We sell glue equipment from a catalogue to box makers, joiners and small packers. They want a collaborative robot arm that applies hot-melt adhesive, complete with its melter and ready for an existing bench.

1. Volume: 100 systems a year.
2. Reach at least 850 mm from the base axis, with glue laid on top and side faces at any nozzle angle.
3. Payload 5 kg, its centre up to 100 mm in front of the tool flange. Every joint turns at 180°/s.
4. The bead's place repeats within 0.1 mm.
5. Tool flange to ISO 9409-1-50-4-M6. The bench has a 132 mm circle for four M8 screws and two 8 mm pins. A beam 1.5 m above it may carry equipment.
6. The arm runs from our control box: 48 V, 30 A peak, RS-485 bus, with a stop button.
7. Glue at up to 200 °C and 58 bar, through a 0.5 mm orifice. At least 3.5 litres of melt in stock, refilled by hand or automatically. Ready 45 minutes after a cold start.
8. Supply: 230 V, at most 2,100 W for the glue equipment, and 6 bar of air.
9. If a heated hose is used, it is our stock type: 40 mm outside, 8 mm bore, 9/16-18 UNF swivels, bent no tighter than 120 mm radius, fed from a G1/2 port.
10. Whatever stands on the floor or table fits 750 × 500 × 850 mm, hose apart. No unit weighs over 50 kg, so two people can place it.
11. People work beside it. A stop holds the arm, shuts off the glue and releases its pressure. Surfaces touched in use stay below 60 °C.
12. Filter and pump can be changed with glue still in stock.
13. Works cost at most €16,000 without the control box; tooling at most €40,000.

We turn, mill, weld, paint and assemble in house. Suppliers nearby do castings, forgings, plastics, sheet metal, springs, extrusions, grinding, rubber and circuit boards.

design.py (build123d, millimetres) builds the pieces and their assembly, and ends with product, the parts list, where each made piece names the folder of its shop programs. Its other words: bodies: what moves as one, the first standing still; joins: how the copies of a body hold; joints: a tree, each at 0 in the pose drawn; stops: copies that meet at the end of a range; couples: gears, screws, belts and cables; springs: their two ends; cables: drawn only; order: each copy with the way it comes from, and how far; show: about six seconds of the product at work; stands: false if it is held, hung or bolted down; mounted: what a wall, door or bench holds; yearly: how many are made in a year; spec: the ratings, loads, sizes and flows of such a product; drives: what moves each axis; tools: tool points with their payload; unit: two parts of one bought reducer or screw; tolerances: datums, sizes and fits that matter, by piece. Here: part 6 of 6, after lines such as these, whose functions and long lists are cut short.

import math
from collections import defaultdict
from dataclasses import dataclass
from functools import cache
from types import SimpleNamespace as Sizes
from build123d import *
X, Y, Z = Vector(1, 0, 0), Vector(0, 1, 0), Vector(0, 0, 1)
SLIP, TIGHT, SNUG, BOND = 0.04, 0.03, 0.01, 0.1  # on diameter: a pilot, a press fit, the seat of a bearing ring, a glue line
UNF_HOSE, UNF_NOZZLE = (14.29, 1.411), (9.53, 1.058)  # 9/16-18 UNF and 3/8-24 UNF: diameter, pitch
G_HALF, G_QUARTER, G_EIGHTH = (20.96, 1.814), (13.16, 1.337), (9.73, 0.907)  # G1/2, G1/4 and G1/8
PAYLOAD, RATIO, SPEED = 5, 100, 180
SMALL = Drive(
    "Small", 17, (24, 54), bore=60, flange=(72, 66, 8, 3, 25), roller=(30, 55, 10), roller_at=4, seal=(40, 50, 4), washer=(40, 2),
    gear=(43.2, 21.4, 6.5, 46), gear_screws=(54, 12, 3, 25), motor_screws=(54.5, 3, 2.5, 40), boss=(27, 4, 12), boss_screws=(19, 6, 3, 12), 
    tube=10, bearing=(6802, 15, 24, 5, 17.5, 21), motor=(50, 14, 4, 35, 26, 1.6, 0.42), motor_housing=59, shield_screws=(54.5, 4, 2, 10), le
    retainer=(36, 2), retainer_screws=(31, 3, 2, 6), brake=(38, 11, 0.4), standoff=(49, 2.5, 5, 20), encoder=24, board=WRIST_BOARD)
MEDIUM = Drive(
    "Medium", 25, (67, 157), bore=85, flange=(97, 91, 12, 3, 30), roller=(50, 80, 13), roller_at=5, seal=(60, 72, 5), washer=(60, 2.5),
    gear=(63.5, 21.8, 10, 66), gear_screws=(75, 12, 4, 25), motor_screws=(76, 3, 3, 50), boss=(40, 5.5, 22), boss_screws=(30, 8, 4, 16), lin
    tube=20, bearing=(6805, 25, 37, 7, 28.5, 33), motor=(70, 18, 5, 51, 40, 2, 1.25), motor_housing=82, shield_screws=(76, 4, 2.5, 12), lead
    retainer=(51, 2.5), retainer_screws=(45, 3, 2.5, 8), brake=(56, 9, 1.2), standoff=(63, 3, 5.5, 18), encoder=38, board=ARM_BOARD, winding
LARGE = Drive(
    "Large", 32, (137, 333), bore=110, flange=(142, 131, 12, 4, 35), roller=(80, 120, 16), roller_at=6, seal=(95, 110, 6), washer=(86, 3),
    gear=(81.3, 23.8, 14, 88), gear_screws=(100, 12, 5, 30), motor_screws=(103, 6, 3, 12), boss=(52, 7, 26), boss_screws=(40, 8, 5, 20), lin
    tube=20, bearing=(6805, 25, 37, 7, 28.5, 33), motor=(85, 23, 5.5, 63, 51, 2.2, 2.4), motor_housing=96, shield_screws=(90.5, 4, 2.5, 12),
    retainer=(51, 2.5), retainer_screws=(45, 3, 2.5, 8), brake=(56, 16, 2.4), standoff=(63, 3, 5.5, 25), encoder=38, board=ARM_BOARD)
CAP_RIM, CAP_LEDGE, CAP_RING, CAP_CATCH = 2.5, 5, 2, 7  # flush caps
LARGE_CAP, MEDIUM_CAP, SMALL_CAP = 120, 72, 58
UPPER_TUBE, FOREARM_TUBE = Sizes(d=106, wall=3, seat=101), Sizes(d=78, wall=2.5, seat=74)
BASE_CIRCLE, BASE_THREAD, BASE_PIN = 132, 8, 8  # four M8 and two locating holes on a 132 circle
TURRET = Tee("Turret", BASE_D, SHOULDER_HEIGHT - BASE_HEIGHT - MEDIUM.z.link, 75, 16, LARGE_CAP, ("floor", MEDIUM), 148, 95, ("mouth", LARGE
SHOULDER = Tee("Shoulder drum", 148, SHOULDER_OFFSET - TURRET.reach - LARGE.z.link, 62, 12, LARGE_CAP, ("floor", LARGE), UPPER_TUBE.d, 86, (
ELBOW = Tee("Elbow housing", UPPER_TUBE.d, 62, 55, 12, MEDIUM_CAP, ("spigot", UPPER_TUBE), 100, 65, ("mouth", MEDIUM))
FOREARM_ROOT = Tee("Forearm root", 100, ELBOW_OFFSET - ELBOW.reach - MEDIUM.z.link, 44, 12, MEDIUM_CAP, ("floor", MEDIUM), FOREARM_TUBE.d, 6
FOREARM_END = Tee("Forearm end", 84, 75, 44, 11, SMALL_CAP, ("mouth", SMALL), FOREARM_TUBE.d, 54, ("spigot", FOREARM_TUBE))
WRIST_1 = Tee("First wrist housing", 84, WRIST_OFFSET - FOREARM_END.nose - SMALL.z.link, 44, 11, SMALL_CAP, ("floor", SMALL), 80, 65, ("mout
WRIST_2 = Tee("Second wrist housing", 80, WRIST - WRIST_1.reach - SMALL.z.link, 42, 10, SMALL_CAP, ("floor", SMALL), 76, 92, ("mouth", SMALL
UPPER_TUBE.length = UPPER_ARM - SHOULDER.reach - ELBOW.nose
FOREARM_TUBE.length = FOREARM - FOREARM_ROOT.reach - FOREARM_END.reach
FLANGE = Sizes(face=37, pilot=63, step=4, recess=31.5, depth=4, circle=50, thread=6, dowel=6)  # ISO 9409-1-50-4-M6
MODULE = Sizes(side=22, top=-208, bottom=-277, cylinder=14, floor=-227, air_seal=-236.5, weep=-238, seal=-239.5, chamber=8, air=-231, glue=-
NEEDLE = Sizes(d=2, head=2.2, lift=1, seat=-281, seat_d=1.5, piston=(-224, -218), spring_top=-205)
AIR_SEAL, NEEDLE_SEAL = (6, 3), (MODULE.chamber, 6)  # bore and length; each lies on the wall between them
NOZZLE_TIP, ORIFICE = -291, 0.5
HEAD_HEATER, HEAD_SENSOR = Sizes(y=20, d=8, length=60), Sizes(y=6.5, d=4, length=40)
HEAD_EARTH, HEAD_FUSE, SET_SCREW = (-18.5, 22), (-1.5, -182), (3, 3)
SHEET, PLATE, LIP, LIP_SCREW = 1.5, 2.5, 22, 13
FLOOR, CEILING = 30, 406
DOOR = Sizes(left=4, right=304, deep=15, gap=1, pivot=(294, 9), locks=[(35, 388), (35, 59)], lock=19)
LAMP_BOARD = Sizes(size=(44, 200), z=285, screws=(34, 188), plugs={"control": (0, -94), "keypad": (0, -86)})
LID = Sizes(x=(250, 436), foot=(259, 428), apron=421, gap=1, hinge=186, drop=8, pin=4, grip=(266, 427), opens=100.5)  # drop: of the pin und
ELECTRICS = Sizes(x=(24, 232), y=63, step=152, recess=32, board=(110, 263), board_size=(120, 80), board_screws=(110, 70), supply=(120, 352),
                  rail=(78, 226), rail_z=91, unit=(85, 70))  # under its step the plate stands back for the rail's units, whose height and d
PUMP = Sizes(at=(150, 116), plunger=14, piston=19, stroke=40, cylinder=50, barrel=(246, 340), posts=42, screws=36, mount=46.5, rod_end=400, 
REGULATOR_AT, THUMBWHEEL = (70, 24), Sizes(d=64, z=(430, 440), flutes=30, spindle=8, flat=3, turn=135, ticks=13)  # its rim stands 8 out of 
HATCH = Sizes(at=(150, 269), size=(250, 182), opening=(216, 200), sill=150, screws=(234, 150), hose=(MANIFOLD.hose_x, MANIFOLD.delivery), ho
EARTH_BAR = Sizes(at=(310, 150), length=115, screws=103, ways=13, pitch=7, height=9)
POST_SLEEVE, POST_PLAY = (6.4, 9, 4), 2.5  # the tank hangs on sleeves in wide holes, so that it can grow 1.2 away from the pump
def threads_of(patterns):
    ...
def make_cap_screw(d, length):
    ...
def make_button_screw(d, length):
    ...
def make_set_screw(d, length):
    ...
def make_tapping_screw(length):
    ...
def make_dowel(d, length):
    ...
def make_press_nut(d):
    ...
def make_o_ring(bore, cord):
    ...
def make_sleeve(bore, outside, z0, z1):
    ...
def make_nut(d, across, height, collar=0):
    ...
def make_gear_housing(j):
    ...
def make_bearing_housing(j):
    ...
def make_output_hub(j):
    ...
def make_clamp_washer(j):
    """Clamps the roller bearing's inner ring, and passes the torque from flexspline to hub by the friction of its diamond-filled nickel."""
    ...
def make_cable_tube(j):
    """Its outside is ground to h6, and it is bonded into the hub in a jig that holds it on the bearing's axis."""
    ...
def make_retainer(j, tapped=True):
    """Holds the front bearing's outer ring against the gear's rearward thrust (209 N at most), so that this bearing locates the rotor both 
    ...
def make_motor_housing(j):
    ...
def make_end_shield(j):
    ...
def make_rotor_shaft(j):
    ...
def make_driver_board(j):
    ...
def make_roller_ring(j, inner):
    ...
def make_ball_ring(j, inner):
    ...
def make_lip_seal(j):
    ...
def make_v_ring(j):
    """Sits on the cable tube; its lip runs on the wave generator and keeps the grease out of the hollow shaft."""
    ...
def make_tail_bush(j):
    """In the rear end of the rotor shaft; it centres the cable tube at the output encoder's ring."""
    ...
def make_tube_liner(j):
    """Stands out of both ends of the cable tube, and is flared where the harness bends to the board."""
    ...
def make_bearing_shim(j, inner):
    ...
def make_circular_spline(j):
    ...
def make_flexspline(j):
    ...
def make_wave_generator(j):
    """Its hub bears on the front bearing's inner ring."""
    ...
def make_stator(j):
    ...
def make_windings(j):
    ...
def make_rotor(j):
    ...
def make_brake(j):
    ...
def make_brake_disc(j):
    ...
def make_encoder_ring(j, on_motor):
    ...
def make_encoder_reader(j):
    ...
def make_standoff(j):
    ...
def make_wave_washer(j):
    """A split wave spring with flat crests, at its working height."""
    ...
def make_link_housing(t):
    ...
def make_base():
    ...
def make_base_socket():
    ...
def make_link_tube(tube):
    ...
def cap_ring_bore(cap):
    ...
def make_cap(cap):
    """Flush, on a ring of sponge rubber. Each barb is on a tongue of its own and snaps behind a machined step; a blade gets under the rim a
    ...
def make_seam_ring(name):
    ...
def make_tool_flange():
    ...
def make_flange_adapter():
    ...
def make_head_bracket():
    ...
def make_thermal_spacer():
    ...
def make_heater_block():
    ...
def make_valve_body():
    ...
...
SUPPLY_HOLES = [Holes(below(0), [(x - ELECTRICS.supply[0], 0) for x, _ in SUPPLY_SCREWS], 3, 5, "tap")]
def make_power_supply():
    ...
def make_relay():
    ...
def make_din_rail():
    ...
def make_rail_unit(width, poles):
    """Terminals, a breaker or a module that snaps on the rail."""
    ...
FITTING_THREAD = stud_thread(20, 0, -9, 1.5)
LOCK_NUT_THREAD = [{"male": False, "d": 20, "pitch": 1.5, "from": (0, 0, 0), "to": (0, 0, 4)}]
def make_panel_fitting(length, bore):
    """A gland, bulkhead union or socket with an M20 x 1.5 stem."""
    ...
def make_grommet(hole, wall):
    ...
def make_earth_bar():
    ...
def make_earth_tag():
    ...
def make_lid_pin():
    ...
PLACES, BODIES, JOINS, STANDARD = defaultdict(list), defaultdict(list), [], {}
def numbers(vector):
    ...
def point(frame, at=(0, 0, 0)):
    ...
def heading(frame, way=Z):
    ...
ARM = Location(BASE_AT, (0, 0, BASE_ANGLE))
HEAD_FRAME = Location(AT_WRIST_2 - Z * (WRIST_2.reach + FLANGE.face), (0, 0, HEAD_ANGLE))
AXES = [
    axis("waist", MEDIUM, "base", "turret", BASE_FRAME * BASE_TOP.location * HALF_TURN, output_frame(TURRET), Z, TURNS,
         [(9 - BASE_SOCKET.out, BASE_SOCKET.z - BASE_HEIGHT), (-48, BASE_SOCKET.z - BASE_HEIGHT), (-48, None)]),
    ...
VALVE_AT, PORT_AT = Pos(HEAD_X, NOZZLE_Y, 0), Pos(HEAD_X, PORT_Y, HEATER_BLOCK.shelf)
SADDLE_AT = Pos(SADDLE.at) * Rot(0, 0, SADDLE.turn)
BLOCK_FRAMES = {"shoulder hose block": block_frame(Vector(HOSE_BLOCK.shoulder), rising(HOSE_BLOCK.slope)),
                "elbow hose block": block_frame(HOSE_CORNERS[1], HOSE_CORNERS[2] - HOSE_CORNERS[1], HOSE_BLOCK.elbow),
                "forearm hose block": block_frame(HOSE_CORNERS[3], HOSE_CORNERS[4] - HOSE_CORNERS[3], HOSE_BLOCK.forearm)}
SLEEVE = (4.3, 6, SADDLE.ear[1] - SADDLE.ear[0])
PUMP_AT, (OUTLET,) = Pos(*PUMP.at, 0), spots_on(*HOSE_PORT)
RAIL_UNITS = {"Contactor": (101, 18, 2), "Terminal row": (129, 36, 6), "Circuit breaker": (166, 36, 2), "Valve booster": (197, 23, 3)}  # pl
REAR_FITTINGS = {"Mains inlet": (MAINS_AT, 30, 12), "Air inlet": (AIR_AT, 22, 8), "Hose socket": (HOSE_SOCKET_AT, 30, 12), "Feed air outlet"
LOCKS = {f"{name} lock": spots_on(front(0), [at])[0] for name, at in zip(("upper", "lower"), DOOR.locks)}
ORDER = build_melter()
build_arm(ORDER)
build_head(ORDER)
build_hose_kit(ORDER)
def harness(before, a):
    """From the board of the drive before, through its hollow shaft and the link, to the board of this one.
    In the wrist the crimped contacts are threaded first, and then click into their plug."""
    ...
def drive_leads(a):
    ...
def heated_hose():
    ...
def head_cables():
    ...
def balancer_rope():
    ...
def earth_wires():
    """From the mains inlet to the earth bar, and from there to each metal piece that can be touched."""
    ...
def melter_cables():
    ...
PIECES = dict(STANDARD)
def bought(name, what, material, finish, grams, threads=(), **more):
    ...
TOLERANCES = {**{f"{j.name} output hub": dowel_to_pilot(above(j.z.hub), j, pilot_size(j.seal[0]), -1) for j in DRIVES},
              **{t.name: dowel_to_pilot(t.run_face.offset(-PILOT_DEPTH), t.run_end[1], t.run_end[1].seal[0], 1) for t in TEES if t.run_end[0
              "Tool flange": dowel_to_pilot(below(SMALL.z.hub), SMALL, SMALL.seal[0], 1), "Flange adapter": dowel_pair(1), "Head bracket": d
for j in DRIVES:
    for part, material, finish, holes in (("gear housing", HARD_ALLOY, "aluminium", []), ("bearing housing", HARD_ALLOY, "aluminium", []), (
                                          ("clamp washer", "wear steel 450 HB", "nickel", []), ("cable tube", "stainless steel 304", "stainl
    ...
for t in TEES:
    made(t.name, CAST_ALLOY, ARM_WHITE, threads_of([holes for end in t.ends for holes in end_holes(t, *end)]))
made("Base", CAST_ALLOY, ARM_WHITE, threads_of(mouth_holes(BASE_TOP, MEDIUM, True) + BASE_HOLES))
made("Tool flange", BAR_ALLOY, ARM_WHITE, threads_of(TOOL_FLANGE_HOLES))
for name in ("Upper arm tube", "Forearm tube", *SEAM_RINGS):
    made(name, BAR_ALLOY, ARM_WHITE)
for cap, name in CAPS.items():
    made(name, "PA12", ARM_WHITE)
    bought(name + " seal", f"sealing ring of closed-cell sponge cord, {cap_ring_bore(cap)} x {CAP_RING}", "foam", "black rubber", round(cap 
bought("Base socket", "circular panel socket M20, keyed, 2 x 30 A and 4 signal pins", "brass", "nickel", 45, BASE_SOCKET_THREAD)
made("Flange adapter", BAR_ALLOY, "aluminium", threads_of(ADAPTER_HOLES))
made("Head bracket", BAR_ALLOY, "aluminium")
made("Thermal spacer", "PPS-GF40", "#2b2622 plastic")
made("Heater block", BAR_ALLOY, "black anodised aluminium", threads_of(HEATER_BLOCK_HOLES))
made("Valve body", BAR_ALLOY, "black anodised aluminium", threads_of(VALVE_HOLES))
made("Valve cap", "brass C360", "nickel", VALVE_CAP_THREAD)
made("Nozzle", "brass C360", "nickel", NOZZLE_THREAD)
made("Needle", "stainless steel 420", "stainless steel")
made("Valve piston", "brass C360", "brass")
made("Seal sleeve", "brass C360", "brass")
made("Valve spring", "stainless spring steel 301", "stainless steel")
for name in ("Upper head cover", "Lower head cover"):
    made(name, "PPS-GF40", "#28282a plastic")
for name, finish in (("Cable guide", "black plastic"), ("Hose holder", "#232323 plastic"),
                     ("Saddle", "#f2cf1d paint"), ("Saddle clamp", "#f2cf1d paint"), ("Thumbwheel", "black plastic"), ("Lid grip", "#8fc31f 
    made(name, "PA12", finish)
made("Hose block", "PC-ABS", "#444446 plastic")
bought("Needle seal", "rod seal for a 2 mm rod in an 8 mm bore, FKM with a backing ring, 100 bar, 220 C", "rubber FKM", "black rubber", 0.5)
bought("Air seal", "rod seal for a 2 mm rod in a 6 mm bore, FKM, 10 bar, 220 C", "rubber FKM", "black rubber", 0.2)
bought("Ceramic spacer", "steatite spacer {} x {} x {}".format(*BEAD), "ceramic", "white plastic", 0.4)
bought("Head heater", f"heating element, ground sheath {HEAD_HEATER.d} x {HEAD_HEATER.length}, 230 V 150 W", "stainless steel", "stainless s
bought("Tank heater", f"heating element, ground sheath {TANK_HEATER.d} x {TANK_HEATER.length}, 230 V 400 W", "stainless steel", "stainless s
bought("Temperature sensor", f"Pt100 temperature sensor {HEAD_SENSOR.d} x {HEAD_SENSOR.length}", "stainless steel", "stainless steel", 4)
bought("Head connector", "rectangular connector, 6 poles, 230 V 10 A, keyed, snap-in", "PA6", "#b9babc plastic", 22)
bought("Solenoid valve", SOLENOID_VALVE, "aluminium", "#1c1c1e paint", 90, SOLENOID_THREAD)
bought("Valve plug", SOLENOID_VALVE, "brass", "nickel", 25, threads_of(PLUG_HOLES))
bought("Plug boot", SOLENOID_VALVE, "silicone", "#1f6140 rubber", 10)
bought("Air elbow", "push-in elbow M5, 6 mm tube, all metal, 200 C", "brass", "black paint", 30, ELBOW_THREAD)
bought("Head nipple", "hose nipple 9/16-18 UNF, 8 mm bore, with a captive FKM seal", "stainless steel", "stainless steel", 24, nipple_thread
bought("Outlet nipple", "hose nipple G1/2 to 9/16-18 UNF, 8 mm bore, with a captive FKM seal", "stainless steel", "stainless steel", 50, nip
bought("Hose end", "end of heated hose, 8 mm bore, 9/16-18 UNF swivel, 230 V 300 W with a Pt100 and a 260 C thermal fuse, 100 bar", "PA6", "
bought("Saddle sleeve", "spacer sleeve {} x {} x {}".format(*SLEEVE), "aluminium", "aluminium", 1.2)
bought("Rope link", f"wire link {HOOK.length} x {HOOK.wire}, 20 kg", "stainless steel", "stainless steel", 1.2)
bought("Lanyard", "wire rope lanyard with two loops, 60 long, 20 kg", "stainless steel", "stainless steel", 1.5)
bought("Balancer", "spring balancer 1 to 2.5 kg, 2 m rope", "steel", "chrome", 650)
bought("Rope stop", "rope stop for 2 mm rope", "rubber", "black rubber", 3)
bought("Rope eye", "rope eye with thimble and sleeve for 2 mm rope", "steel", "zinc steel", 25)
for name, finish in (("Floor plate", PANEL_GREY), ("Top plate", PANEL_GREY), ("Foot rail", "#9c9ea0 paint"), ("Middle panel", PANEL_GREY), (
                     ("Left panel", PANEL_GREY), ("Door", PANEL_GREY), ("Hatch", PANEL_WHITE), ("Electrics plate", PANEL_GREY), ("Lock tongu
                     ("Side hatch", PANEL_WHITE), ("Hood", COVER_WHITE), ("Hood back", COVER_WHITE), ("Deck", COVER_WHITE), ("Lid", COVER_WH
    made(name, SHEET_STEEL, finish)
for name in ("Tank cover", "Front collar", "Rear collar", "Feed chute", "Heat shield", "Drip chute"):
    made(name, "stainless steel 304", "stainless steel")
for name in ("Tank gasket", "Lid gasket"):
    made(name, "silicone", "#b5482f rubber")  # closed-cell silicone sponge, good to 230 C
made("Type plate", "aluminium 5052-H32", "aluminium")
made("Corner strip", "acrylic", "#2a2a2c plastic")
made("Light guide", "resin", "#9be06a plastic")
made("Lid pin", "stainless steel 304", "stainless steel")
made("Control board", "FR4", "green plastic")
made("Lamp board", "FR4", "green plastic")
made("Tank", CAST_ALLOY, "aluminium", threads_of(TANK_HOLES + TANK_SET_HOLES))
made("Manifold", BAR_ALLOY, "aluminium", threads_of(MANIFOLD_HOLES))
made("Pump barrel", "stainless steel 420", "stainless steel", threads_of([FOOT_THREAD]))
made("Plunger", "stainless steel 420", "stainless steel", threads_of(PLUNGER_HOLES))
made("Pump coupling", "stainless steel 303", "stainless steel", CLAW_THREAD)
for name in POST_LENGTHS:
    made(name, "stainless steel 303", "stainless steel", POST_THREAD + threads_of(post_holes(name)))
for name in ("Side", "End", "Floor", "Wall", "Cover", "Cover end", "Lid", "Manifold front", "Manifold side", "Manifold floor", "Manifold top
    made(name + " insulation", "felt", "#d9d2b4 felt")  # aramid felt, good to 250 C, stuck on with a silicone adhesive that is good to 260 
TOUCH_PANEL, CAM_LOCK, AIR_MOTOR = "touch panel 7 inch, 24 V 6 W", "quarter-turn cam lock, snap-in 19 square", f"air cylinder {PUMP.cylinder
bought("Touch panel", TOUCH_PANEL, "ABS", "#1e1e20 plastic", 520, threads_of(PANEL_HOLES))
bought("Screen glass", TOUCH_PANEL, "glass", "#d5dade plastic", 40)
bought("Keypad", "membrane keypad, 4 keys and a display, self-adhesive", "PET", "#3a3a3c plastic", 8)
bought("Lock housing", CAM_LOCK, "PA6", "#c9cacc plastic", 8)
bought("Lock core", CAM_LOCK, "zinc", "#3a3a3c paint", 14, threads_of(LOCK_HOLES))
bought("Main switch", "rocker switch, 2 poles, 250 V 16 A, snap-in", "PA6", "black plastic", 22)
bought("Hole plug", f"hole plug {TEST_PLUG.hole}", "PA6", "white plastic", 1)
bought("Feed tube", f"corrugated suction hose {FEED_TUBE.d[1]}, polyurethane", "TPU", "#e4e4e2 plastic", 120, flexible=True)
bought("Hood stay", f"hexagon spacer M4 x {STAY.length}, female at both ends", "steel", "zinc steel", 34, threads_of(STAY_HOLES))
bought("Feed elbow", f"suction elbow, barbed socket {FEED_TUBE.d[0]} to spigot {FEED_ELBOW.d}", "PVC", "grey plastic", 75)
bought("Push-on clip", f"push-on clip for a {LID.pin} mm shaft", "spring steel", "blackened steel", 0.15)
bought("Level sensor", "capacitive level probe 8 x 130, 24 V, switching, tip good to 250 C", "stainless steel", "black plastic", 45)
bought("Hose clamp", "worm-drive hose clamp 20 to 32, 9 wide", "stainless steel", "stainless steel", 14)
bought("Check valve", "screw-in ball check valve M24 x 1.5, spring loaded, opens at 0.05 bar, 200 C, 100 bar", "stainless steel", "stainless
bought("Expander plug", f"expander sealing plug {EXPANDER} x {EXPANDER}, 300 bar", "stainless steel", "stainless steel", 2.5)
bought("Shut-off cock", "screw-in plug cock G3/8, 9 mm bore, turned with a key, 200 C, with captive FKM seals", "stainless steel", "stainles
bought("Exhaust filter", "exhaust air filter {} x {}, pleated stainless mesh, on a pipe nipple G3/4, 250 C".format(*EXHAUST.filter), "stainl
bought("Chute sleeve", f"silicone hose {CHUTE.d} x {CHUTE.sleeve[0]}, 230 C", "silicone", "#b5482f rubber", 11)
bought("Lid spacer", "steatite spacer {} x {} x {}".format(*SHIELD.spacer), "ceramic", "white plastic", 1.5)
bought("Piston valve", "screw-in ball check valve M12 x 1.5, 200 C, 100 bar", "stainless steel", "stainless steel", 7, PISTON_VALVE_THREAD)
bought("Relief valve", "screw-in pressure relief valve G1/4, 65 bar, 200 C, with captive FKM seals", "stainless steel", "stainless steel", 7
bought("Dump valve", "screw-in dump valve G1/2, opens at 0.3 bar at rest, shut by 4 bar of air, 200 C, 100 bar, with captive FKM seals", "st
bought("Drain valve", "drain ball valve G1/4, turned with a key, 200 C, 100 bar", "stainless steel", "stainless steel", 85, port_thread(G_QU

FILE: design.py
bought("Screw plug", "screw plug DIN 908 G1/8 with a captive FKM seal", "steel", "zinc steel", 7, port_thread(G_EIGHTH, 8))
bought("Filter", "screw-in thimble filter G1/2, 0.2 mm mesh, with captive FKM seals", "stainless steel", "stainless steel", 70, port_thread(G_HALF, FILTER.thread))
bought("Air valve", "solenoid valve 3/2, G1/8, shut and vented at rest, 24 V 3 W, with push-in fittings and a silencer", "aluminium", "aluminium", 130)
bought("Post sleeve", "spacer sleeve {} x {} x {}".format(*POST_SLEEVE), "stainless steel", "stainless steel", 1)
bought("Rod seal", f"rod seal with backing washer {PUMP.plunger} x {ROD_SEAL.d}, FKM, 100 bar, 220 C", "rubber FKM", "black rubber", 6)
bought("Spiral ring", f"spiral retaining ring for a {ROD_SEAL.d} mm bore, 4 kN", "stainless steel", "stainless steel", 1.3, flexible=True)
bought("Air motor", AIR_MOTOR, "aluminium", "aluminium", 1050, threads_of(CYLINDER_HOLES))
bought("Air piston", AIR_MOTOR, "steel", "chrome", 300, threads_of(ROD_HOLES))
REGULATOR = "air regulator G1/4, 0 to 6 bar over three quarters of a turn, with a friction spindle, a backflow valve and bracket"
bought("Regulator", REGULATOR, "zinc", "#3a3a3c paint", 220)
bought("Regulator spindle", REGULATOR, "brass", "brass", 12, threads_of(SPINDLE_HOLES))
bought("Thermostat", "bimetal thermostat 230 C, 250 V 10 A, manual reset, shrouded tabs, M4 stud", "ceramic", "white plastic", 9, THERMOSTAT_THREAD)
bought("Thermal fuse", "one-shot thermal fuse 260 C, 250 V 10 A, shrouded tabs, M4 stud", "ceramic", "white plastic", 9, THERMOSTAT_THREAD)
bought("Power supply", "enclosed power supply 230 V to 24 V, 50 W", "aluminium", "aluminium", 230, threads_of(SUPPLY_HOLES))
bought("Heater relay", "solid state relay 230 V 25 A, input 4 to 32 V", "PBT-GF30", "black plastic", 100)
bought("DIN rail", "mounting rail EN 60715, 35 x 7.5", "steel", "zinc steel", 60)
bought("Terminal row", "rail terminals, 4 mm2, three of them with a fuse: T 1 A for the supply and the head, T 2 A for the hose", "PA6", "grey plastic", 55)
bought("Circuit breaker", "circuit breaker, 2 poles, C13", "PA6", "white plastic", 190)
bought("Contactor", "installation contactor 20 A, coil 24 V 2 W", "PA6", "white plastic", 130)
bought("Valve booster", "valve booster module for DIN rail, supply 24 V, output 2 A peak, trigger input 10 mA", "PA6", "green plastic", 90)
bought("Earth bar", f"earth terminal bar, {EARTH_BAR.ways} ways of 6 mm2", "brass", "brass", 55)
bought("Earth tag", "ring terminal M4, 2.5 mm2", "copper", "tin", 1.5)
bought("Mains inlet", "circular mains inlet M20, 3 poles, 230 V 16 A", "PA6", "black plastic", 25, FITTING_THREAD)
bought("Air inlet", "bulkhead union M20, G1/4 to three push-in ports of 6 mm", "brass", "nickel", 45, FITTING_THREAD)
bought("Hose socket", "circular socket M20, 12 poles, 230 V 6 A", "PA6", "black plastic", 25, FITTING_THREAD)
bought("Feed air outlet", "bulkhead union M20, push-in for 6 mm on both sides", "brass", "nickel", 40, FITTING_THREAD)
bought("Robot socket", "circular signal socket M20, keyed, 5 poles, 24 V 4 A", "brass", "nickel", 25, FITTING_THREAD)
bought("Lock nut", "lock nut M20 x 1.5", "brass", "nickel", 6, LOCK_NUT_THREAD)
bought("Roof grommet", f"rubber grommet {ROOF_HOLE} x {PLATE}", "silicone", "black rubber", 2)
bought("Hose grommet", f"rubber grommet {HATCH.hole} x {SHEET}", "silicone", "black rubber", 8)
bought("Keypad grommet", f"rubber grommet {KEYPAD_HOLE} x {SHEET}", "rubber EPDM", "black rubber", 0.6)
bought("Cable grommet", f"rubber grommet {KEYPAD_HOLE} x {SHEET}", "rubber EPDM", "black rubber", 0.6)
bought("Probe grommet", f"rubber grommet {PROBE_HOLE} x {TANK_COVER.thick}, 230 C", "silicone", "#b5482f rubber", 0.7)
bought("Plate grommet", f"rubber grommet {PLATE_HOLE} x {SHEET}", "rubber EPDM", "black rubber", 3)


# ================================================================ Motion
def hinge(name, parent, frame, way=Z, **more):
    return {"name": name, "type": "hinge", "on": parent, "moves": name, "at": numbers(frame.position), "axis": numbers(heading(frame, way)), **more}


def slide(name, parent, frame, limits, **more):
    return {**hinge(name, parent, frame, range=limits, **more), "type": "slide"}


def arm_joint(a, name, moves, **more):
    return {"name": name, "type": "hinge", "on": a.on, "moves": moves, "at": numbers((ARM * a.fixed).position), "axis": numbers(heading(ARM, a.way)), **more}


def cylinder_force(bore, bar=6):
    return round(bar * 0.1 * math.pi * bore ** 2 / 4)


VALVE_FRAME, DOOR_OPENS = ARM * HEAD_FRAME * VALVE_AT, 114.5


def glue_path(waist, shoulder, elbow, swing, flange, needle, plunger, seconds):
    return {"move": {"waist": waist, "shoulder": shoulder, "elbow": elbow, "wrist tilt": -shoulder - elbow, "wrist swing": swing, "flange": flange, "needle": needle, "plunger": plunger}, "seconds": seconds}


def copies(name, piece):
    return [at * piece for at in PLACES[name]]


if __name__ == "__main__":
    assembly = Compound(children=[
        *copies("Floor plate", make_floor_plate()),  # Floor plate
        *copies("Press nut M5", make_press_nut(5)),  # Press nut M5
        *copies("Press nut M4", make_press_nut(4)),  # Press nut M4
        *copies("Earth bar", make_earth_bar()),  # Earth bar
        *copies("Press nut M3", make_press_nut(3)),  # Press nut M3
        *copies("Air valve", make_air_valve()),  # Air valve
        *copies("Button screw M4x16", make_button_screw(4, 16)),  # Button screw M4x16
        *copies("Middle panel", make_middle_panel()),  # Middle panel
        *copies("Earth stud", make_dowel(4, 10)),  # Earth stud
        *copies("Earth tag", make_earth_tag()),  # Earth tag
        *copies("Locking nut M4", make_nut(4, 7, 3.2, 1.8)),  # Locking nut M4
        *copies("Corner cover", make_corner_cover()),  # Corner cover
        *copies("Rear panel", make_rear_panel()),  # Rear panel
        *copies("Main switch", make_main_switch()),  # Main switch
        *copies("Hole plug", make_hole_plug()),  # Hole plug
        *copies("Keypad grommet", make_grommet(KEYPAD_HOLE, SHEET)),  # Keypad grommet
        *copies("Board standoff", make_sleeve(3, STANDOFF_SHANK, 0, STANDOFF_LENGTH)),  # Board standoff
        *copies("Lamp board", make_board(LAMP_BOARD.size, LAMP_BOARD.screws)),  # Lamp board
        *copies("Cap screw M3x6", make_cap_screw(3, 6)),  # Cap screw M3x6
        *copies("Mains inlet", make_panel_fitting(*REAR_FITTINGS["Mains inlet"][1:])),  # Mains inlet
        *copies("Lock nut", make_nut(20, 24, 4)),  # Lock nut
        *copies("Air inlet", make_panel_fitting(*REAR_FITTINGS["Air inlet"][1:])),  # Air inlet
        *copies("Hose socket", make_panel_fitting(*REAR_FITTINGS["Hose socket"][1:])),  # Hose socket
        *copies("Feed air outlet", make_panel_fitting(*REAR_FITTINGS["Feed air outlet"][1:])),  # Feed air outlet
        *copies("Robot socket", make_panel_fitting(*REAR_FITTINGS["Robot socket"][1:])),  # Robot socket
        *copies("Button screw M4x8", make_button_screw(4, 8)),  # Button screw M4x8
        *copies("Electrics plate", make_electrics_plate()),  # Electrics plate
        *copies("Plate grommet", make_grommet(PLATE_HOLE, SHEET)),  # Plate grommet
        *copies("Power supply", make_power_supply()),  # Power supply
        *copies("Button screw M3x5", make_button_screw(3, 5)),  # Button screw M3x5
        *copies("Control board", make_board(ELECTRICS.board_size, ELECTRICS.board_screws)),  # Control board
        *copies("Heater relay", make_relay()),  # Heater relay
        *copies("DIN rail", make_din_rail()),  # DIN rail
        *copies("Contactor", make_rail_unit(*RAIL_UNITS["Contactor"][1:])),  # Contactor
        *copies("Terminal row", make_rail_unit(*RAIL_UNITS["Terminal row"][1:])),  # Terminal row
        *copies("Circuit breaker", make_rail_unit(*RAIL_UNITS["Circuit breaker"][1:])),  # Circuit breaker
        *copies("Valve booster", make_rail_unit(*RAIL_UNITS["Valve booster"][1:])),  # Valve booster
        *copies("Top plate", make_top_plate()),  # Top plate
        *copies("Roof grommet", make_grommet(ROOF_HOLE, PLATE)),  # Roof grommet
        *copies("Air motor", make_air_motor()),  # Air motor
        *copies("Pump plate", make_pump_plate()),  # Pump plate
        *copies("Air piston", make_air_piston()),  # Air piston
        *copies("Button screw M8x16", make_button_screw(8, 16)),  # Button screw M8x16
        *copies("Hood stay", make_stay()),  # Hood stay
        *copies("Plunger", make_plunger()),  # Plunger
        *copies("Piston valve", make_piston_valve()),  # Piston valve
        *copies("Pump coupling", make_pump_coupling()),  # Pump coupling
        *copies("Tank", make_tank()),  # Tank
        *copies("Tank heater", make_cartridge(TANK_HEATER.d, TANK_HEATER.length)),  # Tank heater
        *copies("Temperature sensor", make_cartridge(HEAD_SENSOR.d, HEAD_SENSOR.length)),  # Temperature sensor
        *copies("Set screw M3x3", make_set_screw(*SET_SCREW)),  # Set screw M3x3
        *copies("Button screw M4x6", make_button_screw(4, 6)),  # Button screw M4x6
        *copies("Thermostat", make_thermostat(reset=True)),  # Thermostat
        *copies("Thermal fuse", make_thermostat(reset=False)),  # Thermal fuse
        *copies("Side insulation", make_side_insulation()),  # Side insulation
        *copies("End insulation", make_end_insulation()),  # End insulation
        *copies("Floor insulation", make_floor_insulation()),  # Floor insulation
        *copies("Wall insulation", make_wall_insulation()),  # Wall insulation
        *copies("Manifold floor insulation", make_manifold_insulation("floor")),  # Manifold floor insulation
        *copies("Manifold top insulation", make_manifold_insulation("top")),  # Manifold top insulation
        *copies("Manifold side insulation", make_manifold_insulation("side")),  # Manifold side insulation
        *copies("Manifold front insulation", make_manifold_insulation("front")),  # Manifold front insulation
        *copies("Post", make_post("Post")),  # Post
        *copies("Pump post", make_post("Pump post")),  # Pump post
        *copies("Post sleeve", make_sleeve(*POST_SLEEVE[:2], 0, POST_SLEEVE[2])),  # Post sleeve
        *copies("Wide washer M6", make_sleeve(6.4, 18, 0, 1.6)),  # Wide washer M6
        *copies("Button screw M6x16", make_button_screw(6, 16)),  # Button screw M6x16
        *copies("Manifold", make_manifold()),  # Manifold
        *copies("Check valve", make_check_valve()),  # Check valve
        *copies("Filter", make_filter()),  # Filter

        *copies("Screw plug", make_screw_plug()),  # Screw plug
        *copies("Drain valve", make_drain_valve()),  # Drain valve
        *copies("Dump valve", make_dump_valve()),  # Dump valve
        *copies("Outlet nipple", make_hose_nipple(G_HALF)),  # Outlet nipple
        *copies("Hose end", make_hose_end()),  # Hose end
        *copies("Relief valve", make_relief_valve()),  # Relief valve
        *copies("Shut-off cock", make_cock()),  # Shut-off cock
        *copies("Expander plug", make_dowel(EXPANDER + TIGHT, EXPANDER)),  # Expander plug
        *copies("Wide washer M4", make_sleeve(4.3, 12, 0, 1)),  # Wide washer M4
        *copies("O-ring 14x2", make_o_ring(14, 2)),  # O-ring 14x2
        *copies("O-ring 26x2", make_o_ring(26, 2)),  # O-ring 26x2
        *copies("O-ring 32x2", make_o_ring(32, 2)),  # O-ring 32x2
        *copies("Pump barrel", make_pump_barrel()),  # Pump barrel
        *copies("Cap screw M5x16", make_cap_screw(5, 16)),  # Cap screw M5x16
        *copies("Rod seal", make_rod_seal()),  # Rod seal
        *copies("Spiral ring", make_spiral_ring()),  # Spiral ring
        *copies("Cap screw M6x30", make_cap_screw(6, 30)),  # Cap screw M6x30
        *copies("Tank cover", make_tank_cover()),  # Tank cover
        *copies("Front collar", make_collar(False)),  # Front collar
        *copies("Rear collar", make_collar(True)),  # Rear collar
        *copies("Feed chute", make_feed_chute()),  # Feed chute
        *copies("Chute sleeve", make_chute_sleeve()),  # Chute sleeve
        *copies("Tank gasket", make_tank_gasket()),  # Tank gasket
        *copies("Probe grommet", make_grommet(PROBE_HOLE, TANK_COVER.thick)),  # Probe grommet
        *copies("Exhaust filter", make_exhaust_filter()),  # Exhaust filter
        *copies("Cover insulation", make_cover_insulation()),  # Cover insulation
        *copies("Cover end insulation", make_cover_end_insulation()),  # Cover end insulation
        *copies("Regulator", make_regulator()),  # Regulator
        *copies("Regulator spindle", make_regulator_spindle()),  # Regulator spindle
        *copies("Thumbwheel", make_thumbwheel()),  # Thumbwheel
        *copies("Wide washer M3", make_sleeve(3.2, 9, 0, 0.8)),  # Wide washer M3
        *copies("Pivot washer", make_sleeve(5.3, 10, 0, DOOR.gap)),  # Pivot washer
        *copies("Door", make_door()),  # Door
        *copies("Screen frame", make_screen_frame()),  # Screen frame
        *copies("Touch panel", make_touch_panel()),  # Touch panel
        *copies("Screen glass", make_screen_glass()),  # Screen glass
        *copies("Button screw M4x20", make_button_screw(4, 20)),  # Button screw M4x20
        *copies("Lock housing", make_lock_housing()),  # Lock housing
        *copies("Lock core", make_lock_core()),  # Lock core
        *copies("Lock tongue", make_lock_tongue()),  # Lock tongue
        *copies("Washer M4", make_sleeve(4.3, 9, 0, 0.8)),  # Washer M4
        *copies("Button screw M5x12", make_button_screw(5, 12)),  # Button screw M5x12
        *copies("Left panel", make_left_panel()),  # Left panel
        *copies("Foot rail", make_foot_rail()),  # Foot rail
        *copies("Button screw M5x8", make_button_screw(5, 8)),  # Button screw M5x8
        *copies("Type plate", make_type_plate()),  # Type plate
        *copies("Hatch", make_hatch()),  # Hatch
        *copies("Side hatch", make_side_hatch()),  # Side hatch
        *copies("Drip chute", make_drip_chute()),  # Drip chute
        *copies("Hose grommet", make_grommet(HATCH.hole, SHEET)),  # Hose grommet
        *copies("Hood", make_hood()),  # Hood
        *copies("Hood back", make_hood_back()),  # Hood back
        *copies("Cable grommet", make_grommet(KEYPAD_HOLE, SHEET)),  # Cable grommet
        *copies("Feed elbow", make_feed_elbow()),  # Feed elbow
        *copies("Deck", make_deck()),  # Deck
        *copies("Feed socket", make_feed_socket()),  # Feed socket
        *copies("Tapping screw 3.5x13", make_tapping_screw(13)),  # Tapping screw 3.5x13
        *copies("Level sensor", make_level_sensor()),  # Level sensor
        *copies("Hose clamp", make_hose_clamp()),  # Hose clamp
        *copies("Lid", make_lid()),  # Lid
        *copies("Lid grip", make_lid_grip()),  # Lid grip
        *copies("Tapping screw 3.5x9.5", make_tapping_screw(9.5)),  # Tapping screw 3.5x9.5
        *copies("Heat shield", make_heat_shield()),  # Heat shield
        *copies("Lid insulation", make_lid_insulation()),  # Lid insulation
        *copies("Lid gasket", make_lid_gasket()),  # Lid gasket
        *copies("Lid stud", make_dowel(4, 25)),  # Lid stud
        *copies("Lid spacer", make_sleeve(*SHIELD.spacer[:2], 0, SHIELD.spacer[2])),  # Lid spacer
        *copies("Nut M4", make_nut(4, 7, 3.2)),  # Nut M4
        *copies("Lid pin", make_lid_pin()),  # Lid pin
        *copies("Push-on clip", make_push_on_clip()),  # Push-on clip
        *copies("Corner strip", make_corner_strip()),  # Corner strip
        *copies("Light guide", make_light_guide()),  # Light guide
        *copies("Keypad", make_keypad()),  # Keypad
        *copies("Button screw M5x10", make_button_screw(5, 10)),  # Button screw M5x10
        *copies("Feed tube", make_feed_tube()),  # Feed tube
        *copies("Base", make_base()),  # Base
        *copies("Base socket", make_base_socket()),  # Base socket
        *copies("Medium motor housing", make_motor_housing(MEDIUM)),  # Medium motor housing
        *copies("Bearing 6805 outer ring", make_ball_ring(MEDIUM, inner=False)),  # Bearing 6805 outer ring
        *copies("Bearing 6805 inner ring", make_ball_ring(MEDIUM, inner=True)),  # Bearing 6805 inner ring
        *copies("Medium stator", make_stator(MEDIUM)),  # Medium stator
        *copies("Medium windings", make_windings(MEDIUM)),  # Medium windings
        *copies("Medium rotor shaft", make_rotor_shaft(MEDIUM)),  # Medium rotor shaft
        *copies("Medium rotor", make_rotor(MEDIUM)),  # Medium rotor
        *copies("Medium end shield", make_end_shield(MEDIUM)),  # Medium end shield
        *copies("Wave washer 6805", make_wave_washer(MEDIUM)),  # Wave washer 6805
        *copies("Retainer 6805", make_retainer(MEDIUM)),  # Retainer 6805
        *copies("Cap screw M2.5x12", make_cap_screw(2.5, 12)),  # Cap screw M2.5x12
        *copies("Medium wave generator", make_wave_generator(MEDIUM)),  # Medium wave generator
        *copies("Medium circular spline", make_circular_spline(MEDIUM)),  # Medium circular spline
        *copies("Medium gear housing", make_gear_housing(MEDIUM)),  # Medium gear housing
        *copies("Cap screw M4x25", make_cap_screw(4, 25)),  # Cap screw M4x25
        *copies("Cap screw M3x50", make_cap_screw(3, 50)),  # Cap screw M3x50
        *copies("Cap screw M2.5x8", make_cap_screw(2.5, 8)),  # Cap screw M2.5x8
        *copies("Medium brake", make_brake(MEDIUM)),  # Medium brake
        *copies("Medium brake disc", make_brake_disc(MEDIUM)),  # Medium brake disc
        *copies("Medium standoff", make_standoff(MEDIUM)),  # Medium standoff
        *copies("Medium motor encoder ring", make_encoder_ring(MEDIUM, on_motor=True)),  # Medium motor encoder ring
        *copies("Medium bearing housing", make_bearing_housing(MEDIUM)),  # Medium bearing housing
        *copies("Medium roller bearing outer ring", make_roller_ring(MEDIUM, inner=False)),  # Medium roller bearing outer ring
        *copies("Medium roller bearing inner ring", make_roller_ring(MEDIUM, inner=True)),  # Medium roller bearing inner ring
        *copies("Medium lip seal", make_lip_seal(MEDIUM)),  # Medium lip seal
        *copies("Medium V-ring", make_v_ring(MEDIUM)),  # Medium V-ring
        *copies("Medium tail bush", make_tail_bush(MEDIUM)),  # Medium tail bush
        *copies("Medium tube liner", make_tube_liner(MEDIUM)),  # Medium tube liner
        *copies("Medium bearing shim", make_bearing_shim(MEDIUM, inner=True)),  # Medium bearing shim
        *copies("Medium outer shim", make_bearing_shim(MEDIUM, inner=False)),  # Medium outer shim
        *copies("Medium output hub", make_output_hub(MEDIUM)),  # Medium output hub
        *copies("Medium cable tube", make_cable_tube(MEDIUM)),  # Medium cable tube
        *copies("Medium clamp washer", make_clamp_washer(MEDIUM)),  # Medium clamp washer
        *copies("Medium flexspline", make_flexspline(MEDIUM)),  # Medium flexspline
        *copies("Cap screw M4x16", make_cap_screw(4, 16)),  # Cap screw M4x16
        *copies("Dowel 4x8", make_dowel(4, 8)),  # Dowel 4x8
        *copies("Medium output encoder ring", make_encoder_ring(MEDIUM, on_motor=False)),  # Medium output encoder ring
        *copies("Medium encoder reader", make_encoder_reader(MEDIUM)),  # Medium encoder reader
        *copies("Cap screw M2x6", make_cap_screw(2, 6)),  # Cap screw M2x6
        *copies("Arm driver board", make_driver_board(MEDIUM)),  # Arm driver board
        *copies("Cap screw M3x30", make_cap_screw(3, 30)),  # Cap screw M3x30
        *copies("Base seam ring", make_seam_ring("Base seam ring")),  # Base seam ring
        *copies("Turret", make_link_housing(TURRET)),  # Turret
        *copies("Cap screw M5x12", make_cap_screw(5, 12)),  # Cap screw M5x12
        *copies("Large motor housing", make_motor_housing(LARGE)),  # Large motor housing
        *copies("Large stator", make_stator(LARGE)),  # Large stator
        *copies("Large windings", make_windings(LARGE)),  # Large windings
        *copies("Large rotor shaft", make_rotor_shaft(LARGE)),  # Large rotor shaft
        *copies("Large rotor", make_rotor(LARGE)),  # Large rotor
        *copies("Large end shield", make_end_shield(LARGE)),  # Large end shield
        *copies("Large wave generator", make_wave_generator(LARGE)),  # Large wave generator
        *copies("Large circular spline", make_circular_spline(LARGE)),  # Large circular spline
        *copies("Large gear housing", make_gear_housing(LARGE)),  # Large gear housing
        *copies("Cap screw M5x30", make_cap_screw(5, 30)),  # Cap screw M5x30
        *copies("Cap screw M4x35", make_cap_screw(4, 35)),  # Cap screw M4x35
        *copies("Large brake", make_brake(LARGE)),  # Large brake
        *copies("Large brake disc", make_brake_disc(LARGE)),  # Large brake disc
        *copies("Large standoff", make_standoff(LARGE)),  # Large standoff
        *copies("Large motor encoder ring", make_encoder_ring(LARGE, on_motor=True)),  # Large motor encoder ring
        *copies("Large bearing housing", make_bearing_housing(LARGE)),  # Large bearing housing
        *copies("Large roller bearing outer ring", make_roller_ring(LARGE, inner=False)),  # Large roller bearing outer ring
        *copies("Large roller bearing inner ring", make_roller_ring(LARGE, inner=True)),  # Large roller bearing inner ring
        *copies("Large lip seal", make_lip_seal(LARGE)),  # Large lip seal
        *copies("Large V-ring", make_v_ring(LARGE)),  # Large V-ring
        *copies("Large tail bush", make_tail_bush(LARGE)),  # Large tail bush
        *copies("Large tube liner", make_tube_liner(LARGE)),  # Large tube liner
        *copies("Large bearing shim", make_bearing_shim(LARGE, inner=True)),  # Large bearing shim
        *copies("Large outer shim", make_bearing_shim(LARGE, inner=False)),  # Large outer shim
        *copies("Large output hub", make_output_hub(LARGE)),  # Large output hub
        *copies("Large cable tube", make_cable_tube(LARGE)),  # Large cable tube
        *copies("Large clamp washer", make_clamp_washer(LARGE)),  # Large clamp washer
        *copies("Large flexspline", make_flexspline(LARGE)),  # Large flexspline
        *copies("Cap screw M5x20", make_cap_screw(5, 20)),  # Cap screw M5x20
        *copies("Dowel 5x10", make_dowel(5, 10)),  # Dowel 5x10
        *copies("Large output encoder ring", make_encoder_ring(LARGE, on_motor=False)),  # Large output encoder ring
        *copies("Large encoder reader", make_encoder_reader(LARGE)),  # Large encoder reader
        *copies("Shoulder seam ring", make_seam_ring("Shoulder seam ring")),  # Shoulder seam ring
        *copies("Shoulder drum", make_link_housing(SHOULDER)),  # Shoulder drum
        *copies("Cap screw M6x16", make_cap_screw(6, 16)),  # Cap screw M6x16
        *copies("Upper arm tube", make_link_tube(UPPER_TUBE)),  # Upper arm tube
        *copies("Hose holder", make_hose_holder()),  # Hose holder
        *copies("Tapping screw 3.5x22", make_tapping_screw(22)),  # Tapping screw 3.5x22
        *copies("Elbow housing", make_link_housing(ELBOW)),  # Elbow housing
        *copies("Elbow seam ring", make_seam_ring("Elbow seam ring")),  # Elbow seam ring
        *copies("Forearm root", make_link_housing(FOREARM_ROOT)),  # Forearm root
        *copies("Forearm tube", make_link_tube(FOREARM_TUBE)),  # Forearm tube
        *copies("Forearm end", make_link_housing(FOREARM_END)),  # Forearm end
        *copies("Small motor housing", make_motor_housing(SMALL)),  # Small motor housing
        *copies("Bearing 6802 outer ring", make_ball_ring(SMALL, inner=False)),  # Bearing 6802 outer ring
        *copies("Bearing 6802 inner ring", make_ball_ring(SMALL, inner=True)),  # Bearing 6802 inner ring
        *copies("Small stator", make_stator(SMALL)),  # Small stator
        *copies("Small windings", make_windings(SMALL)),  # Small windings
        *copies("Small rotor shaft", make_rotor_shaft(SMALL)),  # Small rotor shaft
        *copies("Small rotor", make_rotor(SMALL)),  # Small rotor
        *copies("Small end shield", make_end_shield(SMALL)),  # Small end shield
        *copies("Wave washer 6802", make_wave_washer(SMALL)),  # Wave washer 6802
        *copies("Retainer 6802", make_retainer(SMALL)),  # Retainer 6802
        *copies("Cap screw M2x10", make_cap_screw(2, 10)),  # Cap screw M2x10
        *copies("Small wave generator", make_wave_generator(SMALL)),  # Small wave generator
        *copies("Small circular spline", make_circular_spline(SMALL)),  # Small circular spline
        *copies("Small gear housing", make_gear_housing(SMALL)),  # Small gear housing
        *copies("Cap screw M2.5x40", make_cap_screw(2.5, 40)),  # Cap screw M2.5x40
        *copies("Small brake", make_brake(SMALL)),  # Small brake
        *copies("Small brake disc", make_brake_disc(SMALL)),  # Small brake disc
        *copies("Small standoff", make_standoff(SMALL)),  # Small standoff
        *copies("Small motor encoder ring", make_encoder_ring(SMALL, on_motor=True)),  # Small motor encoder ring
        *copies("Small bearing housing", make_bearing_housing(SMALL)),  # Small bearing housing
        *copies("Small roller bearing outer ring", make_roller_ring(SMALL, inner=False)),  # Small roller bearing outer ring
        *copies("Small roller bearing inner ring", make_roller_ring(SMALL, inner=True)),  # Small roller bearing inner ring
        *copies("Small lip seal", make_lip_seal(SMALL)),  # Small lip seal
        *copies("Small V-ring", make_v_ring(SMALL)),  # Small V-ring
        *copies("Small tail bush", make_tail_bush(SMALL)),  # Small tail bush
        *copies("Small tube liner", make_tube_liner(SMALL)),  # Small tube liner
        *copies("Small bearing shim", make_bearing_shim(SMALL, inner=True)),  # Small bearing shim
        *copies("Small outer shim", make_bearing_shim(SMALL, inner=False)),  # Small outer shim
        *copies("Small output hub", make_output_hub(SMALL)),  # Small output hub
        *copies("Small cable tube", make_cable_tube(SMALL)),  # Small cable tube
        *copies("Small clamp washer", make_clamp_washer(SMALL)),  # Small clamp washer
        *copies("Small flexspline", make_flexspline(SMALL)),  # Small flexspline
        *copies("Cap screw M3x12", make_cap_screw(3, 12)),  # Cap screw M3x12
        *copies("Dowel 3x6", make_dowel(3, 6)),  # Dowel 3x6
        *copies("Small output encoder ring", make_encoder_ring(SMALL, on_motor=False)),  # Small output encoder ring
        *copies("Small encoder reader", make_encoder_reader(SMALL)),  # Small encoder reader
        *copies("Wrist driver board", make_driver_board(SMALL)),  # Wrist driver board
        *copies("Cap screw M2.5x6", make_cap_screw(2.5, 6)),  # Cap screw M2.5x6
        *copies("Cap screw M3x25", make_cap_screw(3, 25)),  # Cap screw M3x25
        *copies("Forearm seam ring", make_seam_ring("Forearm seam ring")),  # Forearm seam ring
        *copies("First wrist housing", make_link_housing(WRIST_1)),  # First wrist housing
        *copies("Wrist seam ring", make_seam_ring("Wrist seam ring")),  # Wrist seam ring
        *copies("Second wrist housing", make_link_housing(WRIST_2)),  # Second wrist housing
        *copies("Flange seam ring", make_seam_ring("Flange seam ring")),  # Flange seam ring
        *copies("Tool flange", make_tool_flange()),  # Tool flange
        *copies("Large cap seal", make_o_ring(cap_ring_bore(LARGE_CAP), CAP_RING)),  # Large cap seal
        *copies("Large cap", make_cap(LARGE_CAP)),  # Large cap
        *copies("Medium cap seal", make_o_ring(cap_ring_bore(MEDIUM_CAP), CAP_RING)),  # Medium cap seal
        *copies("Medium cap", make_cap(MEDIUM_CAP)),  # Medium cap
        *copies("Small cap seal", make_o_ring(cap_ring_bore(SMALL_CAP), CAP_RING)),  # Small cap seal
        *copies("Small cap", make_cap(SMALL_CAP)),  # Small cap
        *copies("Dowel 6x10", make_dowel(6, 10)),  # Dowel 6x10
        *copies("Dowel 3x10", make_dowel(3, 10)),  # Dowel 3x10
        *copies("Flange adapter", make_flange_adapter()),  # Flange adapter
        *copies("Cable guide", make_cable_guide()),  # Cable guide
        *copies("Heater block", make_heater_block()),  # Heater block
        *copies("O-ring 6x1.5", make_o_ring(6, 1.5)),  # O-ring 6x1.5
        *copies("Valve body", make_valve_body()),  # Valve body
        *copies("Needle seal", make_needle_seal(NEEDLE_SEAL, SEAL_SLEEVE.z[1])),  # Needle seal
        *copies("Air seal", make_needle_seal(AIR_SEAL, MODULE.air_seal)),  # Air seal
        *copies("Seal sleeve", make_seal_sleeve()),  # Seal sleeve
        *copies("Needle", make_needle()),  # Needle
        *copies("Valve piston", make_valve_piston()),  # Valve piston
        *copies("O-ring 11x1.5", make_o_ring(11, 1.5)),  # O-ring 11x1.5
        *copies("Valve spring", make_valve_spring()),  # Valve spring
        *copies("Valve cap", make_valve_cap()),  # Valve cap
        *copies("Nozzle", make_nozzle()),  # Nozzle
        *copies("Head heater", make_cartridge(HEAD_HEATER.d, HEAD_HEATER.length)),  # Head heater
        *copies("Head nipple", make_hose_nipple(UNF_HOSE)),  # Head nipple
        *copies("Ceramic spacer", make_sleeve(*BEAD[:2], 0, BEAD[2])),  # Ceramic spacer
        *copies("Lower head cover", make_lower_cover()),  # Lower head cover
        *copies("Button screw M3x14", make_button_screw(3, 14)),  # Button screw M3x14
        *copies("Air elbow", make_air_elbow()),  # Air elbow
        *copies("Upper head cover", make_upper_cover()),  # Upper head cover
        *copies("Head connector", make_head_connector()),  # Head connector
        *copies("Solenoid valve", make_solenoid_valve()),  # Solenoid valve
        *copies("Valve plug", make_valve_plug()),  # Valve plug
        *copies("Plug boot", make_plug_boot()),  # Plug boot
        *copies("Cap screw M3x40", make_cap_screw(3, 40)),  # Cap screw M3x40
        *copies("Thermal spacer", make_thermal_spacer()),  # Thermal spacer
        *copies("Head bracket", make_head_bracket()),  # Head bracket
        *copies("Cap screw M4x45", make_cap_screw(4, 45)),  # Cap screw M4x45
        *copies("Hose block", make_hose_block()),  # Hose block
        *copies("Tapping screw 3.5x25", make_tapping_screw(25)),  # Tapping screw 3.5x25
        *copies("Saddle", make_saddle()),  # Saddle
        *copies("Saddle sleeve", make_sleeve(*SLEEVE[:2], 0, SLEEVE[2])),  # Saddle sleeve
        *copies("Saddle clamp", make_saddle_clamp()),  # Saddle clamp
        *copies("Cap screw M4x50", make_cap_screw(4, 50)),  # Cap screw M4x50
        *copies("Rope eye", make_rope_eye()),  # Rope eye
        *copies("Lanyard", make_lanyard()),  # Lanyard
        *copies("Rope link", make_hook()),  # Rope link
        *copies("Balancer", make_balancer()),  # Balancer
        *copies("Rope stop", make_rope_stop()),  # Rope stop
    ])

product = {
    "name": "Cobot with hot-melt adhesive applicator",
    "yearly": 100,

    "pieces": PIECES,
    "bodies": dict(BODIES),
    "joins": JOINS,
    "joints": [
        *[arm_joint(a, a.name, a.moves, range=a.limits) for a in AXES],
        *[arm_joint(a, a.name + " rotor", a.name + " rotor") for a in AXES],
        slide("needle", "head", VALVE_FRAME, [0, NEEDLE.lift]),
        slide("plunger", "base", PUMP_AT, [-PUMP.stroke, 0]),
        hinge("lid", "base", HINGE.location, -Z, range=[0, LID.opens], holds_by="hand"),
        hinge("thumbwheel", "base", Pos(*REGULATOR_AT, THUMBWHEEL.z[0]), range=[-THUMBWHEEL.turn, THUMBWHEEL.turn], holds_by=["Regulator spindle-1", "Regulator-1"]),
        hinge("door", "base", Pos(*DOOR.pivot, FLOOR), range=[0, DOOR_OPENS], holds_by="hand", after={"upper lock": 90, "lower lock": -90}),
        *[hinge(lock, "door", at, range=limits, holds_by=[f"Lock core-{k}", f"Lock housing-{k}"]) for k, ((lock, at), limits) in enumerate(zip(LOCKS.items(), ([0, 90], [-90, 0])), 1)],
        # The blocks are clamped on the hose and ride with it; the saddle carries it and hangs on the balancer's rope. None is hinged on the arm
        *[hinge(clamp, parent, ARM * frame, slack=True) for (clamp, frame), parent in zip(BLOCK_FRAMES.items(), ("upper arm", "upper arm", "forearm"))],
        hinge("saddle", "forearm", ARM * SADDLE_AT, X, slack=True)],
    "stops": [
        {"joint": "needle", "at": 0, "between": ["Needle-1", "Nozzle-1"]},
        {"joint": "needle", "at": NEEDLE.lift, "between": ["Valve piston-1", "Valve cap-1"]},
        {"joint": "lid", "at": 0, "between": ["Lid gasket-1", "Front collar-1"]},
        {"joint": "lid", "at": LID.opens, "between": ["Lid-1", "Feed tube-1"]},
        {"joint": "door", "at": 0, "between": ["Door-1", "Left panel-1"]},
        {"joint": "door", "at": DOOR_OPENS, "between": ["Door-1", "Middle panel-1"]}],
    "couples": [{"follows": a.name + " rotor", "drive": a.name, "ratio": -RATIO, "between": [a.generator, a.flexspline], "unit": True} for a in AXES],
    "drives": [
        *[{"joint": a.name, "by": [a.stator, a.rotor], "rated": a.drive.torque[0], "peak": a.drive.torque[1], "speed": SPEED, "brake": True} for a in AXES],
        # Air lifts the needle, and its spring shuts it
        {"joint": "needle", "by": ["Valve body-1", "Valve piston-1"], "rated": cylinder_force(MODULE.cylinder) - cylinder_force(NEEDLE.d), "peak": cylinder_force(MODULE.cylinder) - cylinder_force(NEEDLE.d), "speed": 300},
        {"joint": "plunger", "by": ["Air motor-1", "Air piston-1"], "rated": cylinder_force(PUMP.cylinder), "peak": cylinder_force(PUMP.cylinder), "speed": 80}],
    "tools": [{"on": "Tool flange-1", "at": numbers((ARM * HEAD_FRAME).position), "payload_kg": PAYLOAD}],
    "springs": [{"copy": "Valve spring-1", "from": ["needle", numbers(point(VALVE_FRAME, (0, 0, NEEDLE.piston[1])))], "to": ["head", numbers(point(VALVE_FRAME, (0, 0, NEEDLE.spring_top)))]}],
    # Arm: 48 V, 14 A (30 A peak), from the control box to the base socket; the box is left out, with its fuse and the stop button that cuts this rail. The red and black wires
    # and the blue RS-485 pair run from driver board to driver board through the hollow shafts. Each board drives its motor (black lead, three phases), releases its brake
    # (yellow lead, 24 V by pulsing) and reads both encoder rings (grey lead, 5 V). At 0.153 N m/A and 75 % in the gear, peak torque takes 29 A at the shoulder, 14 A at waist
    # and elbow, and 4.7 A in the wrist; an arm board gives 30 A and a wrist board 5 A. The controller holds the draw of all six to 30 A, and that of the three wrists to 8 A.
    # The motors' currents are rms in a phase; their windings give 13 V peak between two leads at 1000 rpm.
    # Melter: 230 V, 9.2 A from the mains inlet, through main switch and breaker to the terminals. All heaters lie behind the contactor, which the control board drops if a zone runs too hot.
    # Relay 1 feeds four heaters of 400 W through the thermal fuse and the thermostat, relay 2 the hose (300 W) and relay 3 the head (150 W), each through a thermal fuse of its own.
    # The 24 V, 2 A supply feeds the control board, which reads three Pt100 and the level probe, and drives contactor, relays, touch panel, lamp board and keypad.
    # Link: the robot socket takes 24 V to the control box, and brings it back through the stop button's contact and the glue trigger; a fourth pole tells the robot that the melter is ready.
    # Pump valve, feed valve and the booster of the head's solenoid get their 24 V only through that stop contact, so a stop shuts the nozzle, vents the pump and dumps the glue's pressure.
    # Air: 6 bar from the air inlet, straight to the head's solenoid valve; through the feed valve to the outlet for the suction lance; and through the pump valve to the dump valve
    # and the regulator of the pump's cylinder, whose pressure the glue has nearly thirteen times.
    # Grey leads have several cores; the head's leads, its earth and its air run on inside the hose and aren't drawn there
    "cables": [heated_hose(), balancer_rope(), *head_cables(), *melter_cables(), *earth_wires(), *[core for before, a in zip([None] + AXES, AXES) for core in harness(before, a)], *[lead for a in AXES for lead in drive_leads(a)]],
    "tolerances": TOLERANCES,
    "order": ORDER,
    "show": [
        glue_path(-18, 10, 6, 0, 0, 0, 0, 1.2),
        {"move": {"needle": NEEDLE.lift}, "seconds": 0.2},
        glue_path(-18, 24, -14, 0, 30, NEEDLE.lift, -PUMP.stroke, 1),
        glue_path(14, 24, -14, 15, -30, NEEDLE.lift, -PUMP.stroke / 2, 1.3),
        glue_path(14, 10, 6, -15, 0, NEEDLE.lift, 0, 1),
        {"move": {"needle": 0}, "seconds": 0.2},
        glue_path(0, 0, 0, 0, 0, 0, 0, 1.2)],
    "stands": False,
    "mounted": ["Base-1", "Balancer-1"],  # on a bench and under a gantry; the melter stands free on its rails
    "spec": {
        "grams": 64000,  # estimate: melter 38 kg, arm 23 kg, head and hose kit 3 kg
        "volts": 230, "watts": 2100,
        "hot": {name: 200 for name in ("Tank heater-1", "Tank heater-2", "Tank heater-3", "Tank heater-4", "Head heater-1")},
        "mates": [["Tool flange-1", f"PCD {FLANGE.circle}"], ["Base-1", f"PCD {BASE_CIRCLE}"], ["Manifold-1", "G1/2"]],
        "flows": [{"of": "hot-melt adhesive", "bar": 58, "in": numbers(point(ARM * HEAD_FRAME * PORT_AT, (0, 0, 40))), "out": numbers(point(VALVE_FRAME, (0, 0, NOZZLE_TIP + 4))),
                   "open": {"needle": NEEDLE.lift}, "shut": {"needle": 0}, "bore": ORIFICE}]},
}
